**Hand-over note: 150 mm bag former**

The customer builds small vertical form-fill-seal machines for grain, tea, nuts and small parts. He needs a back-seal bag former for 150 mm bags: the change part that turns flat film into a sleeve round a tube while the dose falls through it. He takes 500 a year.

Heights are from the former's lower end, positions from the dose axis.

**What it meets**
- Film: plain, 320 wide, 0.02 to 0.12 thick, off a rod 720 up and 70 behind the axis.
- Dosing spout: 120 wide, 65 deep, ending 670 up, its rear face 142 behind the axis.
- Seam: heated bars behind the tube close an upright fin. Their top is 220 up.
- Cabinet: a flat face 110 wide, 150 behind the axis, with four tapped M6 holes on a 60 square centred 253 up.
- Jaws and sealer vary between machines by 3 each way sideways and 4 fore and aft.

**Targets**
- Flat bag width 150, within 3.
- No wider than 280, to clear the side panels.
- Clear passage of 60 or more, with no ledge that holds product.
- A jam pulls the film with 100 N. Operators lean on the lower end, or on whatever surrounds the tube, with 150 N. Nothing may stay bent, the film must still run, and the lower end may swing 3 at most.
- One person changes it in 15 minutes: under 5.5 kg, no loose fasteners at the cabinet, and no resetting when it returns to the same machine.
- Food contact to EC 1935/2004. Wiped daily, washed often, no lubricant on film or product.
- Works cost about €450. Tooling for this width under €5,000, because every bag width needs its own former.

# The design

Sizes are in mm. Heights are from the outlet; "behind" means toward the cabinet.

**1. What the film, the dose and the operator ask**

A 150 bag needs a sleeve about 300 round. Film 320 wide then leaves about 10 at each edge for the fin. The load cases are:
- 100 N of film pull on the mouth or at the waist
- 150 N on whatever holds the film at the waist
- 150 N at the outlet, in any direction

The outlet case has the longest lever, so it sizes the mount.

**2. Folding 320 of film inside 280 of width**

A developable forming shoulder treats all film lanes alike, but it takes the film in flat at its full 320, which is 40 over the limit. I choose a flared mouth with a low neckline in front and two wings. It is 244 wide. The neck stands 8 above the funnel and the wing tips 79.

Below it the girth shrinks in stages, from 524 at the funnel's top to 299 at the waist, so the same film reaches further round. The funnel's front stays nearly upright and its back leans out 17°, which brings the film's edges to the seam from behind.

The price is unequal lanes. I estimate that they differ by up to about 20 from rod to waist if the film follows the rim. The middle and margins pull while the flanks run slack and gather. This suits thin plain film better than stiff laminate.

The back wall rises to 644, which is 26 under the spout and leaves room to lift the former off its bolts. Its inner face is about 148 behind the axis at the top. The spout's rear face, at 142, stays inside it even with the former set 5 forward on its mount.

**3. A tube that lets go of the sleeve**

The tube is 100 × 72 outside and 97.6 × 69.6 inside. A flatter 110 × 62 with the waist's corners has the same girth there but leaves 59.6 inside, below the 60 asked.

The front corners grow from radius 19 at the waist to 33 at the outlet. That alone cuts the girth from 299 to 287, so the sleeve loosens as it runs down.

**4. Closing the edges into a fin**

A collar holds the film to the tube at 310 to 325, 7 below the funnel weld. Its gap is 1.5 on the flats, or twelve layers of the thickest film, because the flanks arrive gathered. It opens to about 2 at the front corners and the collar's ends.

Behind the tube two 3 mm guides form a V, 59 wide at 352. It closes to a 3 slot at 230, 10 above the heated bars. The slot is open for 24 behind the tube.

A collar welded to the chute would save a joint, but its gap would move with the weld heat and it could not come off for washing. So collar and guides sit on their own plate, under a base plate:
- The flat seat fixes height and tilt.
- Holes of 10 round M6 screws let the collar shift 2 each way.
- Two dowels then keep the setting.

With 150 N on the collar's front, the plate pivots on its rear edge. The screws carry 150 × 126.5 / 11 = 1,725 N, or 863 N each. At 7 N m each clamps with about 7 / (0.2 × 0.006) = 5,800 N.

**5. Holding a body wrapped in film**

Below the rim, only the strip at the back that the film has not reached can be held. Round the lower band it is about 415 − 320 = 95 wide. An arm 44 wide leaves about 25 each side.

Hanging the former from its rim would avoid the film altogether, but 150 N at the outlet would put 150 × 0.644 = 97 N m into a 1.2 skin. At the lower band it is 150 × 0.426 = 64 N m, and it enters a 3 mm band.

Two bands, 12 and 20 high, go round the funnel. The arm is a 3 mm channel welded to the bands and to the base plate, never to the skin. A closed box would resist twist better, but the open channel can be rinsed through.

**6. Set once, hang many times**

Two M8 bolts pass through crossed slots: 4 each way sideways in the bracket, 5 each way fore and aft in the base plate. The bracket hangs on four flange bolts that stay in the cabinet, through two keyholes above and two open slots below. It lifts off about 16, and the setting leaves with the former.

**7. Thin stainless sheet, and no dies**

All made pieces are stainless steel 304, for food contact and washing. Skins are 1.2. At 2.0 the tube and funnel alone would add about 182,000 mm² × 0.8 × 7.9 g/cm³ = 1.15 kg and bring the former to 5.85 kg, over the limit.

Press dies would give smoother skins with fewer seams, but a set for one bag width does not fit €5,000. Every skin is therefore made of flats and cone corners that a brake can form in small steps. The funnel and shoulder are split into open halves that clear the punch, with seams up the middle of the side flats.

**Making**
- Tube: laser cut; front corners stepped on the brake while the blank is open, back corners then rolled; seam on the back flat.
- Funnel and shoulder halves: laser cut, stepped on the brake along fanned lines.
- Bands: laser-cut curved strips, rolled, butt welded behind the arm.
- Arm: laser cut, two bends. Bracket: laser cut, one bend.
- Base plate, collar plate, guides and the bracket's gusset: laser cut flat.
- Collar: round-edged 15 × 4 bar, bent round form blocks.

**Bought parts, stainless**
- Two M6 × 16 socket screws with 3 mm thick washers
- Two 5 × 12 dowels
- Two M8 × 25 socket screws, two nuts, four washers
- Four M6 × 16 flange bolts

**Assembly**
1. Weld the tube seam, the band seams and the funnel halves; dress them.
2. Drive both bands up the funnel and weld their edges from outside, blended to ramps for the film.
3. Butt the tube and the shoulder halves to the funnel on a mandrel; weld and grind flush inside.
4. Weld the arm to the bands, then the base plate to the arm, square to the tube.
5. Weld collar, plate and guides on a mandrel with a blade in the fin slot. Weld the gusset into the bracket.
6. Tap the base plate. Polish and passivate the three weldments.
7. Slide the collar up from the outlet, centre it on 1.5 shims and clamp it. Ream for the dowels and fit them.
8. Bolt on the bracket, hang the former and set it to jaws and sealer.

**Check against the brief**
- Bag width 150 ± 3: to be tested with film. Half the girth is 149 at the collar and 148 at the fin slot, but only 144 at the outlet, so the film must be pinched high on the bars. If bags come out under 147, the outlet's front radius of 33 must shrink.
- Film and fin: to be tested. Gathered flanks are the main risk, most of all with stiff film.
- Width under 280: met, 244.
- Passage of 60: met, 69.6 at the narrowest. No ledge: met once both girth welds are ground flush.
- Spout: met, at both ends of the fore-and-aft travel.
- Cabinet holes and axis distance: met at the mount. The mouth's back wall reaches 149 behind the axis, and 154 when set fully back, so the cabinet must stand further back at that height; to be confirmed with the customer.
- Adjustment of 3 and 4: met in the slots, 4 and 5. The 4 backward also needs that room behind the mouth.
- 100 N jam: to be tested. I estimate that the shoulder's front half yields from about 128 N, a thin margin. A 150 N hand on the neck could bend it.
- 150 N on collar or outlet: to be tested. Estimates are 139 MPa in the collar and 136 MPa beside the arm's lower weld, against a yield of 205. The corner of that weld could pass yield locally if left sharp, so it must be welded round and dressed to a radius. The funnel's back half yields from about 180 N.
- Swing under 3: to be tested, estimated at 2. The collar gap should lose 0.8 of its 1.5.
- Mass under 5.5 kg: met, 4.7 kg.
- No loose fasteners at the cabinet: met, the four bolts stay in it.
- No resetting: to be tested. The settings stay clamped and dowelled, but the bracket's slots have 0.3 of play each way on the bolts, so the former must hang freely before they are tightened.
- Change in 15 minutes: to be tested.
- Food contact: 304 chosen, compliance to be tested. It runs dry; only threads get food-grade paste.
- Wiping and washing: to be tested, above all in the arm's channel and at the clamped seats.
- €450 and €5,000: not costed; parts and tooling must be quoted first. Laser-cut blanks, brake forming and flat plates serve both.

design.py (build123d, millimetres) builds the pieces and their assembly, and ends with product, the parts list, where each made piece names the folder of its shop programs. Its other words: bodies: what moves as one, the first standing still; joins: how the copies of a body hold; order: each copy with the way it comes from, and how far; stands: false if it is held, hung or bolted down; mounted: what a wall, door or bench holds; hosted: borne by the machine named in part_of; part_of: the larger machine; carries: the load of its use; yearly: how many are made in a year; spec: the ratings, loads, sizes and flows of such a product.

FILE: design.py
"""Back-seal bag former for a small vertical form-fill-seal machine: film 320 wide, bags 150 wide."""

from math import cos, radians, tan

from build123d import *


# The film comes off the machine's last guide rod, 720 above the outlet and 70 behind the tube's axis; the dose drops behind that rod
# The film's middle and margins take the pull; its flanks run slacker, and pass the collar gathered
# Free edges are rounded in polishing, for film and hands; they are drawn sharp, and welds without beads

# Stock, all stainless steel 304
SKIN = 1.2
BAND = 3
SHEET = 3
STRAP = 4
PLATE = 6

# Outside sections of the chute: width, front and back from the tube's axis, front radius
OUTLET = (100, 36, 36, 33, 33)
WAIST = (100, 36, 36, 19, 33)  # front corners no tighter than the brake can step them
UPPER = (178, 40, 100, 68, 62)  # the front stays upright and the back leans out, so the film's edges reach the guides from behind
MOUTH = (268, 43, 150, 108, 75)  # at the top of the back wall, before the rim is cut

# The chute, from the outlet up
TUBE_HEIGHT = 332
FUNNEL_HEIGHT = 205
SHOULDER_HEIGHT = 108
SHOULDER_Z = TUBE_HEIGHT + FUNNEL_HEIGHT

# Bands, outside the funnel: from, to. The upper one lines up the funnel's halves and widens the edge on which the shoulder stands
LOWER_BAND = (420, 432)
UPPER_BAND = (SHOULDER_Z - 20, SHOULDER_Z)

# The shoulder's rim, in x and z: it dips to the neck in front, rises to each wing, and on to the back wall
NECK = (0, 8)
WING_TURN = (70, 40)
WING_TIP = (119, 79)
RIM_SLOPES = (0, 50, 15)  # at those three points

# Collar: it lies on the straight tube, 7 below the funnel's weld
COLLAR_Z = 310
COLLAR_HEIGHT = 15
FILM_GAP = 1.5  # set on shims after all welding
COLLAR_WRAP = 65  # of each back corner; the back stays open between the guides
COLLAR_END = 6  # straight

# Edge guides: a V behind the tube, from above the collar down to the slot where the fin leaves for the sealer
GUIDE_Z = 230
GUIDE_LENGTH = 125
GUIDE_LEAN = 13
GUIDE_GAP = 2  # from tube and funnel
GUIDE_BACK_Y = 60
GUIDE_CORNER = 2
FIN_SLOT = 3

# Base plate, with the collar plate under its front and the bracket under its back
PLATE_WIDTH = 100
CORNER_RADIUS = 6
SEAT_Z = COLLAR_Z + COLLAR_HEIGHT - STRAP / 2  # the base plate's underside
BASE_YS = (64, 135)
COLLAR_PLATE_YS = (24, 87)
WINDOW_Y = GUIDE_BACK_Y + 2
COLLAR_SCREWS = [(side * 30, 76) for side in (1, -1)]
COLLAR_HOLE = 10  # round M6: the collar shifts 2 each way, sideways as well as fore and aft
DOWELS = [(side * 43, 76) for side in (1, -1)]  # reamed through both plates once the film gap is even
DOWEL_GRIP = 0.01  # an m6 pin, pressed into the base plate's H7 hole
DOWEL_PLAY = 0.03  # on the hole in the collar plate, which comes off for washing

# Arm: a channel that stands on the base plate, in the strip that the film leaves open, and holds both bands
ARM_WIDTH = 44
ARM_YS = (76, 122)
ARM_RADIUS = 4
ARM_RELIEF = 10  # beyond the bands' outer faces, for cleaning

# Crossed slots for two M8 bolts centre the outlet over the jaws, and the fin in the sealer
SETTING_BOLTS = [(side * 35, 109) for side in (1, -1)]
SETTING_SLOT = 9
SIDE_TRAVEL = 8  # in the bracket
DEPTH_TRAVEL = 10  # in the base plate

# Bracket: it hangs on four M6 flange bolts on a square of 60. They stay in the cabinet, and the settings stay with the former
MOUNT_Y = 150
MOUNT_DROP = 70  # from the seat to the middle of the bolts
MOUNT_Z = SEAT_Z - MOUNT_DROP
MOUNT_PITCH = 60
MOUNT_SLOT = 6.6
KEYHOLE = 16  # passes a bolt's flange
KEYHOLE_LIFT = 16
BRACKET_FOOT = 40  # below the middle of the bolts
SHELF_Y = 95
BEND_RADIUS = 9
GUSSET = (46, 90)  # under the shelf, down the leg

# Screws: d, length, head diameter, head height, key
M6_SCREW = (6, 16, 10, 6, 5)
M8_SCREW = (8, 25, 13, 8, 6)
# Flange bolt: d, length, across flats, head height, flange diameter, flange thickness
M6_BOLT = (6, 16, 10, 6.6, 14.2, 1.1)
# Washers: bore, outside, thickness
M6_WASHER = (6.4, 17, 3)  # thick, to bridge the collar plate's wide holes
M8_WASHER = (8.4, 16, 1.6)
# Nut: d, across flats, height
M8_NUT = (8, 13, 6.8)
# Dowel: d, length
DOWEL = (5, 12)

UP = (Align.CENTER, Align.CENTER, Align.MIN)
DOWN = (Align.CENTER, Align.CENTER, Align.MAX)


def funnel_size(z):
    """The funnel's section at height z above the outlet."""
    return [low + (high - low) * (z - TUBE_HEIGHT) / FUNNEL_HEIGHT for low, high in zip(WAIST, UPPER)]


def section(size, z):
    width, front, back, front_radius, back_radius = size
    with BuildSketch(Plane.XY.offset(z)) as outline:
        with Locations((0, -front)):
            Rectangle(width, front + back, align=(Align.CENTER, Align.MIN))
        fillet(outline.vertices().group_by(Axis.Y)[0], front_radius)
        fillet(outline.vertices().group_by(Axis.Y)[-1], back_radius)
    return outline.sketch.face()


def cone(lower, upper, height):
    """Flats and cone corners between two sections."""
    # Cone corners are formed in small steps along fanned lines and drawn smooth
    return loft([section(lower, 0), section(upper, height)], ruled=True)


def wall(body, shape=None, keep=None):
    """A body's faces without its ends and cuts; or their front or back half, with seams up the middle of the side flats."""
    faces = body.faces().filter_by(lambda face: face.bounding_box().min.Z < 0.01 and face.normal_at().Z > -0.9)
    if keep:
        low, high = ((back - back_radius - front + front_radius) / 2 for _, front, back, front_radius, back_radius in shape[:2])
        seam = Plane((0, low, 0), z_dir=(0, -shape[2], high - low))
        faces = [part for face in faces for part in split(face, seam, Keep.BOTH).faces() if (seam.to_local_coords(part.center()).Z > 0) == (keep == "front")]
    return Shell(faces)


def sheet(shell, thickness):
    """Sheet with square edges: outside the shell, or inside it if the thickness is negative."""
    with BuildPart() as formed:
        add(Solid.thicken(shell, thickness))
    return formed.part


TUBE = (OUTLET, WAIST, TUBE_HEIGHT)
FUNNEL = (WAIST, UPPER, FUNNEL_HEIGHT)
SHOULDER = (UPPER, MOUTH, SHOULDER_HEIGHT)


def band(span):
    """The two inside sections and the height of a band."""
    return funnel_size(span[0]), funnel_size(span[1]), span[1] - span[0]


def shoulder():
    """The film comes over the neck, the two wings spread its margins, and the back wall leads the dose into the funnel."""
    level, steep, easing = (Vector(1, 0).rotate(Axis.Z, slope) for slope in RIM_SLOPES)
    tip_z, back_y, above = WING_TIP[1], MOUTH[2] + SKIN, SHOULDER_HEIGHT + SKIN
    side_y = MOUTH[2] - MOUTH[4]
    with BuildPart() as flare:
        add(cone(*SHOULDER))
        with BuildSketch(Plane.YZ):
            with BuildLine():
                Bezier((side_y, tip_z), ((side_y + back_y) / 2, tip_z), (back_y, SHOULDER_HEIGHT))
                Polyline((back_y, SHOULDER_HEIGHT), (back_y, above), (-back_y, above), (-back_y, tip_z), (side_y, tip_z))
            make_face()
        extrude(amount=MOUTH[0], both=True, mode=Mode.SUBTRACT)
        with BuildSketch(Plane.XZ.offset(-side_y)):
            with BuildLine():
                Spline(NECK, WING_TURN, tangents=(level, steep))
                Spline(WING_TURN, WING_TIP, tangents=(steep, easing))
                Line(WING_TIP, (0, tip_z))
                mirror(about=Plane.YZ)
            make_face()
        extrude(amount=MOUTH[0], mode=Mode.SUBTRACT)
    return flare.part


def make_tube():
    return sheet(wall(cone(*TUBE)), -SKIN)


def make_funnel_front():
    return sheet(wall(cone(*FUNNEL), FUNNEL, "front"), -SKIN)


def make_funnel_back():
    return sheet(wall(cone(*FUNNEL), FUNNEL, "back"), -SKIN)


def make_shoulder_front():
    return sheet(wall(shoulder(), SHOULDER, "front"), -SKIN)


def make_shoulder_back():
    return sheet(wall(shoulder(), SHOULDER, "back"), -SKIN)


def make_lower_ring():
    return sheet(wall(cone(*band(LOWER_BAND))), BAND)


def make_upper_ring():
    return sheet(wall(cone(*band(UPPER_BAND))), BAND)


def collar_line(gap):
    """The collar's course in plan, at this distance from the tube."""
    width, front, back, front_radius, back_radius = WAIST
    with BuildLine() as course:
        face = Line((0, -front - gap), (width / 2 - front_radius, -front - gap))
        corner = JernArc(face @ 1, face % 1, front_radius + gap, 90)
        side = Line(corner @ 1, (width / 2 + gap, back - back_radius))
        wrap = JernArc(side @ 1, side % 1, back_radius + gap, COLLAR_WRAP)
        PolarLine(wrap @ 1, COLLAR_END, 90 + COLLAR_WRAP)
        mirror(about=Plane.YZ)
    return course.wire()


def make_collar():
    """Holds the film to the tube. It is round-edged flat bar, so the gap opens to a rounded mouth that leads the film in."""
    course = Pos(Z=COLLAR_HEIGHT / 2) * collar_line(FILM_GAP + STRAP / 2)
    with BuildPart() as collar:
        with BuildSketch(Plane(course @ 0, x_dir=(0, 0, 1), z_dir=course % 0)):
            SlotOverall(COLLAR_HEIGHT, STRAP)
        sweep(path=course)
    return collar.part


def make_guide():
    """Takes one edge of the film as it comes round the funnel, and turns it out into the fin. Its origin is at the foot of the V."""
    lean, front = radians(GUIDE_LEAN), WAIST[2] + GUIDE_GAP
    knee, top = (TUBE_HEIGHT - GUIDE_Z) / cos(lean), funnel_size(GUIDE_Z + GUIDE_LENGTH * cos(lean))[2] + GUIDE_GAP
    with BuildPart() as guide:
        with BuildSketch(Plane.YZ) as outline:
            Polygon((front, 0), (GUIDE_BACK_Y, 0), (GUIDE_BACK_Y, GUIDE_LENGTH), (top, GUIDE_LENGTH), (front, knee), align=None)
            fillet(outline.vertices(), GUIDE_CORNER)
        extrude(amount=SHEET / 2, both=True)
    return guide.part


def make_collar_plate():
    """Saddles the collar's back corners, and carries the guides in its window."""
    lean, outside = radians(GUIDE_LEAN), collar_line(FILM_GAP + STRAP)
    window = FIN_SLOT + 2 * (SEAT_Z - GUIDE_Z) * tan(lean) + 2 * SHEET / cos(lean)
    with BuildPart() as plate:
        with BuildSketch() as outline:
            with Locations((0, COLLAR_PLATE_YS[0])):
                Rectangle(PLATE_WIDTH, COLLAR_PLATE_YS[1] - COLLAR_PLATE_YS[0], align=(Align.CENTER, Align.MIN))
            fillet(outline.vertices().group_by(Axis.Y)[-1], CORNER_RADIUS)
            make_face([*outside.edges(), Edge.make_line(outside @ 0, outside @ 1)], mode=Mode.SUBTRACT)
            Rectangle(window, WINDOW_Y, align=(Align.CENTER, Align.MIN), mode=Mode.SUBTRACT)
            fillet(outline.vertices().filter_by_position(Axis.Y, WINDOW_Y - 1, WINDOW_Y + 1), WINDOW_Y - GUIDE_BACK_Y)
            with Locations(COLLAR_SCREWS):
                Circle(COLLAR_HOLE / 2, mode=Mode.SUBTRACT)
        extrude(amount=PLATE)
        with Locations(DOWELS):
            Hole((DOWEL[0] + DOWEL_PLAY) / 2)
    return plate.part


def make_base_plate():
    """The datum of the former: welded last, square to the tube. The collar plate lies flat against it, which fixes the collar's height and tilt."""
    with BuildPart() as plate:
        with BuildSketch():
            with Locations((0, BASE_YS[0])):
                RectangleRounded(PLATE_WIDTH, BASE_YS[1] - BASE_YS[0], CORNER_RADIUS, align=(Align.CENTER, Align.MIN))
            with Locations(SETTING_BOLTS):
                SlotCenterToCenter(DEPTH_TRAVEL, SETTING_SLOT, rotation=90, mode=Mode.SUBTRACT)
        extrude(amount=PLATE)
        with Locations(COLLAR_SCREWS):
            Hole(M6_SCREW[0] / 2)
        with Locations(DOWELS):
            Hole(DOWEL[0] / 2)
    return plate.part


def arm_cheek():
    """The arm from the side, in y and z: a horn on each band, a relief between them, and a top that slopes to the back."""
    foot, back = SEAT_Z + PLATE, ARM_YS[1]
    along = Vector(UPPER[2] - WAIST[2], FUNNEL_HEIGHT).normalized()
    out = along.rotate(Axis.Z, -90)
    low, low_top, high, high_top = (Vector(funnel_size(z)[2], z) + out * BAND for z in (*LOWER_BAND, *UPPER_BAND))
    reliefs = [low + (out - along) * ARM_RELIEF, low_top + (out + along) * ARM_RELIEF, high + (out - along) * ARM_RELIEF]
    shoulder_point = high_top + out * (back - ARM_RADIUS - SHEET - high_top.X) / out.X
    with BuildSketch() as cheek:
        with BuildLine():
            Polyline((back, foot), (back, shoulder_point.Y), shoulder_point, high_top, high, reliefs[2], reliefs[1], low_top, low, reliefs[0], (ARM_YS[0], foot), close=True)
        make_face()
        fillet([cheek.vertices().sort_by_distance(corner)[0] for corner in reliefs], ARM_RELIEF)
    return Pos(Y=-foot) * cheek.face()


def make_arm():
    """Open toward the funnel and at the top, so that it can be rinsed through."""
    with BuildPart() as arm:
        with BuildSketch():
            for inset, mode in ((0, Mode.ADD), (SHEET, Mode.SUBTRACT)):
                RectangleRounded(ARM_WIDTH - 2 * inset, 2 * (ARM_YS[1] - inset), ARM_RADIUS + SHEET - inset, mode=mode)
        extrude(amount=2 * FUNNEL_HEIGHT)
        with BuildSketch(Plane.YZ):
            add(arm_cheek())
        extrude(amount=ARM_WIDTH, both=True, mode=Mode.INTERSECT)
    return arm.part


def bracket_leg():
    """The bracket's upright leg up to the bend, about the middle of its bolts: keyholes above, open slots below."""
    with BuildSketch() as leg:
        with Locations((0, -BRACKET_FOOT)):
            Rectangle(PLATE_WIDTH, BRACKET_FOOT + MOUNT_DROP - PLATE - BEND_RADIUS, align=(Align.CENTER, Align.MIN))
        fillet(leg.vertices().group_by(Axis.Y)[0], CORNER_RADIUS)
        with Locations((0, -KEYHOLE_LIFT / 2)), GridLocations(MOUNT_PITCH, MOUNT_PITCH, 2, 2):
            SlotCenterToCenter(KEYHOLE_LIFT, MOUNT_SLOT, rotation=90, mode=Mode.SUBTRACT)
        with Locations((0, MOUNT_PITCH / 2 - KEYHOLE_LIFT)), GridLocations(MOUNT_PITCH, 0, 2, 1):
            Circle(KEYHOLE / 2, mode=Mode.SUBTRACT)
    return leg.face()


def bracket_shelf():
    """The bracket's level leg, from the end of the bend forward."""
    start = MOUNT_Y - PLATE - BEND_RADIUS
    with BuildSketch() as shelf:
        Rectangle(PLATE_WIDTH, start - SHELF_Y, align=(Align.CENTER, Align.MIN))
        fillet(shelf.vertices().group_by(Axis.Y)[-1], CORNER_RADIUS)
        with Locations([(x, start - y) for x, y in SETTING_BOLTS]):
            SlotCenterToCenter(SIDE_TRAVEL, SETTING_SLOT, mode=Mode.SUBTRACT)
    return shelf.face()


def make_bracket():
    """Hangs the former on the cabinet. Its origin is on the mounting face."""
    outside = PLATE + BEND_RADIUS
    with BuildPart() as bracket:
        with BuildSketch(Plane.XZ):
            add(bracket_leg())
        extrude(amount=PLATE)
        revolve(bracket.faces().sort_by(Axis.Z)[-1], Axis((0, -outside, MOUNT_DROP - outside), (1, 0, 0)), 90)
        with BuildSketch(Plane((0, -outside, MOUNT_DROP), x_dir=(1, 0, 0), z_dir=(0, 0, -1))):
            add(bracket_shelf())
        extrude(amount=PLATE)
    return bracket.part


def make_gusset():
    """Braces the shelf. Its origin is the bracket's inside corner, which it clears."""
    reach, drop = GUSSET
    with BuildPart() as gusset:
        with BuildSketch(Plane.YZ):
            Polygon((-BEND_RADIUS, 0), (-reach, 0), (-reach, -PLATE), (-PLATE, -drop), (0, -drop), (0, -BEND_RADIUS), align=None)
        extrude(amount=PLATE / 2, both=True)
    return gusset.part


def make_screw(d, length, head, height, key):
    """ISO 4762 socket cap screw."""
    with BuildPart() as screw:
        Cylinder(head / 2, height, align=UP)
        Cylinder(d / 2, length, align=DOWN)
        chamfer(screw.edges().filter_by(GeomType.CIRCLE).sort_by(Axis.Z)[0], 0.6)
        chamfer(screw.edges().filter_by(GeomType.CIRCLE).sort_by(Axis.Z)[-1], height / 12)
        with BuildSketch(Plane.XY.offset(height)):
            RegularPolygon(key / 2, 6, major_radius=False)
        extrude(amount=-0.55 * height, mode=Mode.SUBTRACT)
    return screw.part


def make_flange_bolt(d, length, flats, height, flange, edge):
    """DIN 6921 hexagon flange bolt."""
    with BuildPart() as bolt:
        Cylinder(d / 2, length, align=DOWN)
        chamfer(bolt.edges().sort_by(Axis.Z)[0], 0.6)
        Cylinder(flange / 2, edge, align=UP)
        with Locations((0, 0, edge)):
            Cone(flange / 2, flats / 2, edge, align=UP)
        with BuildSketch():
            RegularPolygon(flats / 2, 6, major_radius=False)
        extrude(amount=height)
    return bolt.part


def make_washer(bore, outside, thickness):
    """ISO 7089 or DIN 7349 washer."""
    with BuildPart() as washer:
        Cylinder(outside / 2, thickness, align=UP)
        Hole(bore / 2)
    return washer.part


def make_nut(d, flats, height):
    """ISO 4032 nut."""
    with BuildPart() as nut:
        with BuildSketch():
            RegularPolygon(flats / 2, 6, major_radius=False)
        extrude(amount=height)
        Hole(d / 2)
    return nut.part


def make_dowel(d, length):
    """ISO 2338 pin."""
    with BuildPart() as dowel:
        Cylinder((d + DOWEL_GRIP) / 2, length, align=UP)
        chamfer(dowel.edges().filter_by(GeomType.CIRCLE), d / 10)
    return dowel.part


if __name__ == "__main__":
    guides = [Location((side * FIN_SLOT / 2, 0, GUIDE_Z), (0, side * GUIDE_LEAN, 0)) * Pos(X=side * SHEET / 2) for side in (1, -1)]
    collar_screws = [Location((x, y, SEAT_Z - PLATE), (180, 0, 0)) for x, y in COLLAR_SCREWS]
    heads = [Location((x, y, SEAT_Z + PLATE)) for x, y in SETTING_BOLTS]
    nuts = [Location((x, y, SEAT_Z - PLATE), (180, 0, 0)) for x, y in SETTING_BOLTS]
    mounts = [Location((0, MOUNT_Y - PLATE, MOUNT_Z), (90, 0, 0)) * place for place in GridLocations(MOUNT_PITCH, MOUNT_PITCH, 2, 2)]
    assembly = Compound(children=[
        Location((0, 0, 0)) * make_tube(),  # Tube-1
        Location((0, 0, TUBE_HEIGHT)) * make_funnel_front(),  # Funnel front-1
        Location((0, 0, TUBE_HEIGHT)) * make_funnel_back(),  # Funnel back-1
        Location((0, 0, LOWER_BAND[0])) * make_lower_ring(),  # Lower ring-1
        Location((0, 0, UPPER_BAND[0])) * make_upper_ring(),  # Upper ring-1
        Location((0, 0, SHOULDER_Z)) * make_shoulder_front(),  # Shoulder front-1
        Location((0, 0, SHOULDER_Z)) * make_shoulder_back(),  # Shoulder back-1
        Location((0, 0, SEAT_Z + PLATE)) * make_arm(),  # Arm-1
        Location((0, 0, SEAT_Z)) * make_base_plate(),  # Base plate-1
        Location((0, 0, COLLAR_Z)) * make_collar(),  # Collar-1
        Location((0, 0, SEAT_Z - PLATE)) * make_collar_plate(),  # Collar plate-1
        *[place * make_guide() for place in guides],  # Guide
        Location((0, MOUNT_Y, MOUNT_Z)) * make_bracket(),  # Bracket-1
        Location((0, MOUNT_Y - PLATE, SEAT_Z - PLATE)) * make_gusset(),  # Gusset-1
        *[place * make_washer(*M6_WASHER) for place in collar_screws],  # Collar washer
        *[place * Pos(Z=M6_WASHER[2]) * make_screw(*M6_SCREW) for place in collar_screws],  # Collar screw
        *[Location((x, y, SEAT_Z - PLATE)) * make_dowel(*DOWEL) for x, y in DOWELS],  # Dowel
        *[place * make_washer(*M8_WASHER) for place in heads + nuts],  # Setting washer
        *[place * Pos(Z=M8_WASHER[2]) * make_screw(*M8_SCREW) for place in heads],  # Setting screw
        *[place * Pos(Z=M8_WASHER[2]) * make_nut(*M8_NUT) for place in nuts],  # Setting nut
        *[place * make_flange_bolt(*M6_BOLT) for place in mounts],  # Mounting screw
    ])

MATERIAL = "stainless steel 304"
MADE = ["Tube", "Funnel front", "Funnel back", "Lower ring", "Upper ring", "Shoulder front", "Shoulder back",
        "Arm", "Base plate", "Collar", "Collar plate", "Guide", "Bracket", "Gusset"]
FUNNELS = ["Funnel front-1", "Funnel back-1"]
SHOULDERS = ["Shoulder front-1", "Shoulder back-1"]
RINGS = ["Upper ring-1", "Lower ring-1"]
CHUTE = ["Tube-1", *FUNNELS, *RINGS, *SHOULDERS]
GUIDES = ["Guide-1", "Guide-2"]
MOUNTING_SCREWS = [f"Mounting screw-{n}" for n in (1, 2, 3, 4)]
STAINLESS = {"material": MATERIAL, "finish": "stainless steel"}  # threads get food-grade paste
FILM_PULL = 100  # newtons, at a jam; the collar may take all of it
HAND = 150  # leaning on the outlet or the collar
COLLAR_FRONT = [0, -WAIST[1] - FILM_GAP - STRAP / 2, COLLAR_Z + COLLAR_HEIGHT]

product = {
    "name": "Back-seal bag former",
    "yearly": 500,
    "part_of": "vertical form-fill-seal machine",
    "pieces": {
        **{name: {"folder": name.lower().replace(" ", "_"), "material": MATERIAL, "finish": "polished stainless steel"} for name in MADE},
        "Collar screw": {"bought": "ISO4762 M6x16", **STAINLESS},
        "Collar washer": {"bought": "thick washer DIN 7349 M6, 17 x 3, A2", "grams": 4.6, **STAINLESS},
        "Dowel": {"bought": "ISO2338 5x12", **STAINLESS},
        "Setting screw": {"bought": "ISO4762 M8x25", **STAINLESS},
        "Setting washer": {"bought": "ISO7089 M8", **STAINLESS},
        "Setting nut": {"bought": "ISO4032 M8", **STAINLESS},
        "Mounting screw": {"bought": "hex flange bolt M6 x 16, A2-70, DIN 6921", "grams": 8.2, "hosted": True, **STAINLESS,
                           "threads": [{"male": True, "d": M6_BOLT[0], "pitch": 1, "from": [0, 0, -2], "to": [0, 0, -M6_BOLT[1]]}]},
    },
    # Nothing moves in use. Collar plate and base plate are set and clamped; they stand fixed at mid-travel
    "bodies": {"former": CHUTE},
    # TIG: the chute's seams and two girth joints are butt welds, ground flush inside and out;
    # the bands' edges are sealed from outside and blended to ramps for the film; the rest are fillets
    "joins": [
        [*FUNNELS, "weld"],
        [*SHOULDERS, "weld"],
        *[[funnel, other, "weld"] for funnel, top in zip(FUNNELS, SHOULDERS) for other in ("Tube-1", *RINGS, top)],
        *[["Upper ring-1", top, "weld"] for top in SHOULDERS],
        *[["Arm-1", other, "weld"] for other in (*RINGS, "Base plate-1")],
        *[["Collar plate-1", other, "weld"] for other in ("Collar-1", *GUIDES)],
        ["Gusset-1", "Bracket-1", "weld"],
        *[[f"Dowel-{n}", "Base plate-1", "press"] for n in (1, 2)],
    ],
    "order": [
        {"put": FUNNELS[:1]},
        {"put": FUNNELS[1:], "from": [0, 1, 0], "travel": 60},
        *[{"put": [ring], "from": [0, 0, -1], "travel": FUNNEL_HEIGHT + 10} for ring in RINGS],
        {"put": ["Tube-1"], "from": [0, 0, -1], "travel": 30},
        *[{"put": [copy], "from": [0, 0, 1], "travel": SHOULDER_HEIGHT + 10} for copy in SHOULDERS[::-1]],
        {"put": ["Arm-1"], "from": [0, 1, 0], "travel": 100},
        {"put": ["Base plate-1"], "from": [0, 1, 0], "travel": 100},
        # The collar is welded on a mandrel of the tube's size plus the film gap, with a blade in the fin slot
        {"group": "collar", "steps": [{"put": ["Collar plate-1"]}, {"put": ["Collar-1"], "from": [0, -1, 0], "travel": 40},
                                      {"put": GUIDES, "from": [0, 0, 1], "travel": 110}]},
        # Each weldment is polished and passivated; then the collar is centred on shims, clamped and dowelled
        {"put": ["@collar"], "from": [0, 0, -1], "travel": GUIDE_Z + GUIDE_LENGTH + 10},
        {"put": ["Collar washer-1", "Collar washer-2"], "from": [0, 0, -1], "travel": 20},
        {"put": ["Collar screw-1", "Collar screw-2"], "from": [0, 0, -1], "travel": 30},
        {"put": ["Dowel-1", "Dowel-2"], "from": [0, 0, -1], "travel": 20},
        {"group": "mount", "steps": [{"put": ["Bracket-1"]}, {"put": ["Gusset-1"], "from": [0, -1, 0], "travel": 60}]},
        {"put": ["@mount"], "from": [0, 1, 0], "travel": 60},
        {"put": ["Setting washer-1", "Setting washer-2"], "from": [0, 0, 1], "travel": 20},
        {"put": ["Setting screw-1", "Setting screw-2"], "from": [0, 0, 1], "travel": 40},
        {"put": ["Setting washer-3", "Setting washer-4"], "from": [0, 0, -1], "travel": 15},
        {"put": ["Setting nut-1", "Setting nut-2"], "from": [0, 0, -1], "travel": 15},
        # On the machine; a ring spanner reaches these from the side
        {"put": MOUNTING_SCREWS, "from": [0, -1, 0], "travel": 30},
    ],
    "stands": False,
    "mounted": ["Bracket-1", *MOUNTING_SCREWS],
    "carries": [{"on": CHUTE, "newtons": FILM_PULL}],
    "spec": {
        "size": [244, None, SHOULDER_Z + SHOULDER_HEIGHT],
        "grams": 4700,
        "flows": [{"of": "dry granules", "bar": 0, "in": [0, 105, SHOULDER_Z + WING_TURN[1]], "out": [0, 0, 5], "bore": 65}],
        "mates": [["Bracket-1", f"holes {MOUNT_PITCH}"]],  # on the machine's own pattern and no standard's
        "loads": [
            {"on": "Collar-1", "newtons": FILM_PULL, "way": [0, 0, -1], "at": COLLAR_FRONT},
            {"on": "Collar-1", "newtons": HAND, "way": [0, 0, -1], "at": COLLAR_FRONT},
            {"on": "Tube-1", "newtons": HAND, "way": [1, 0, 0], "at": [-OUTLET[0] / 2, 0, 10]},
            {"on": "Tube-1", "newtons": HAND, "way": [0, 1, 0], "at": [0, -OUTLET[1], 10]},
        ],
    },
}
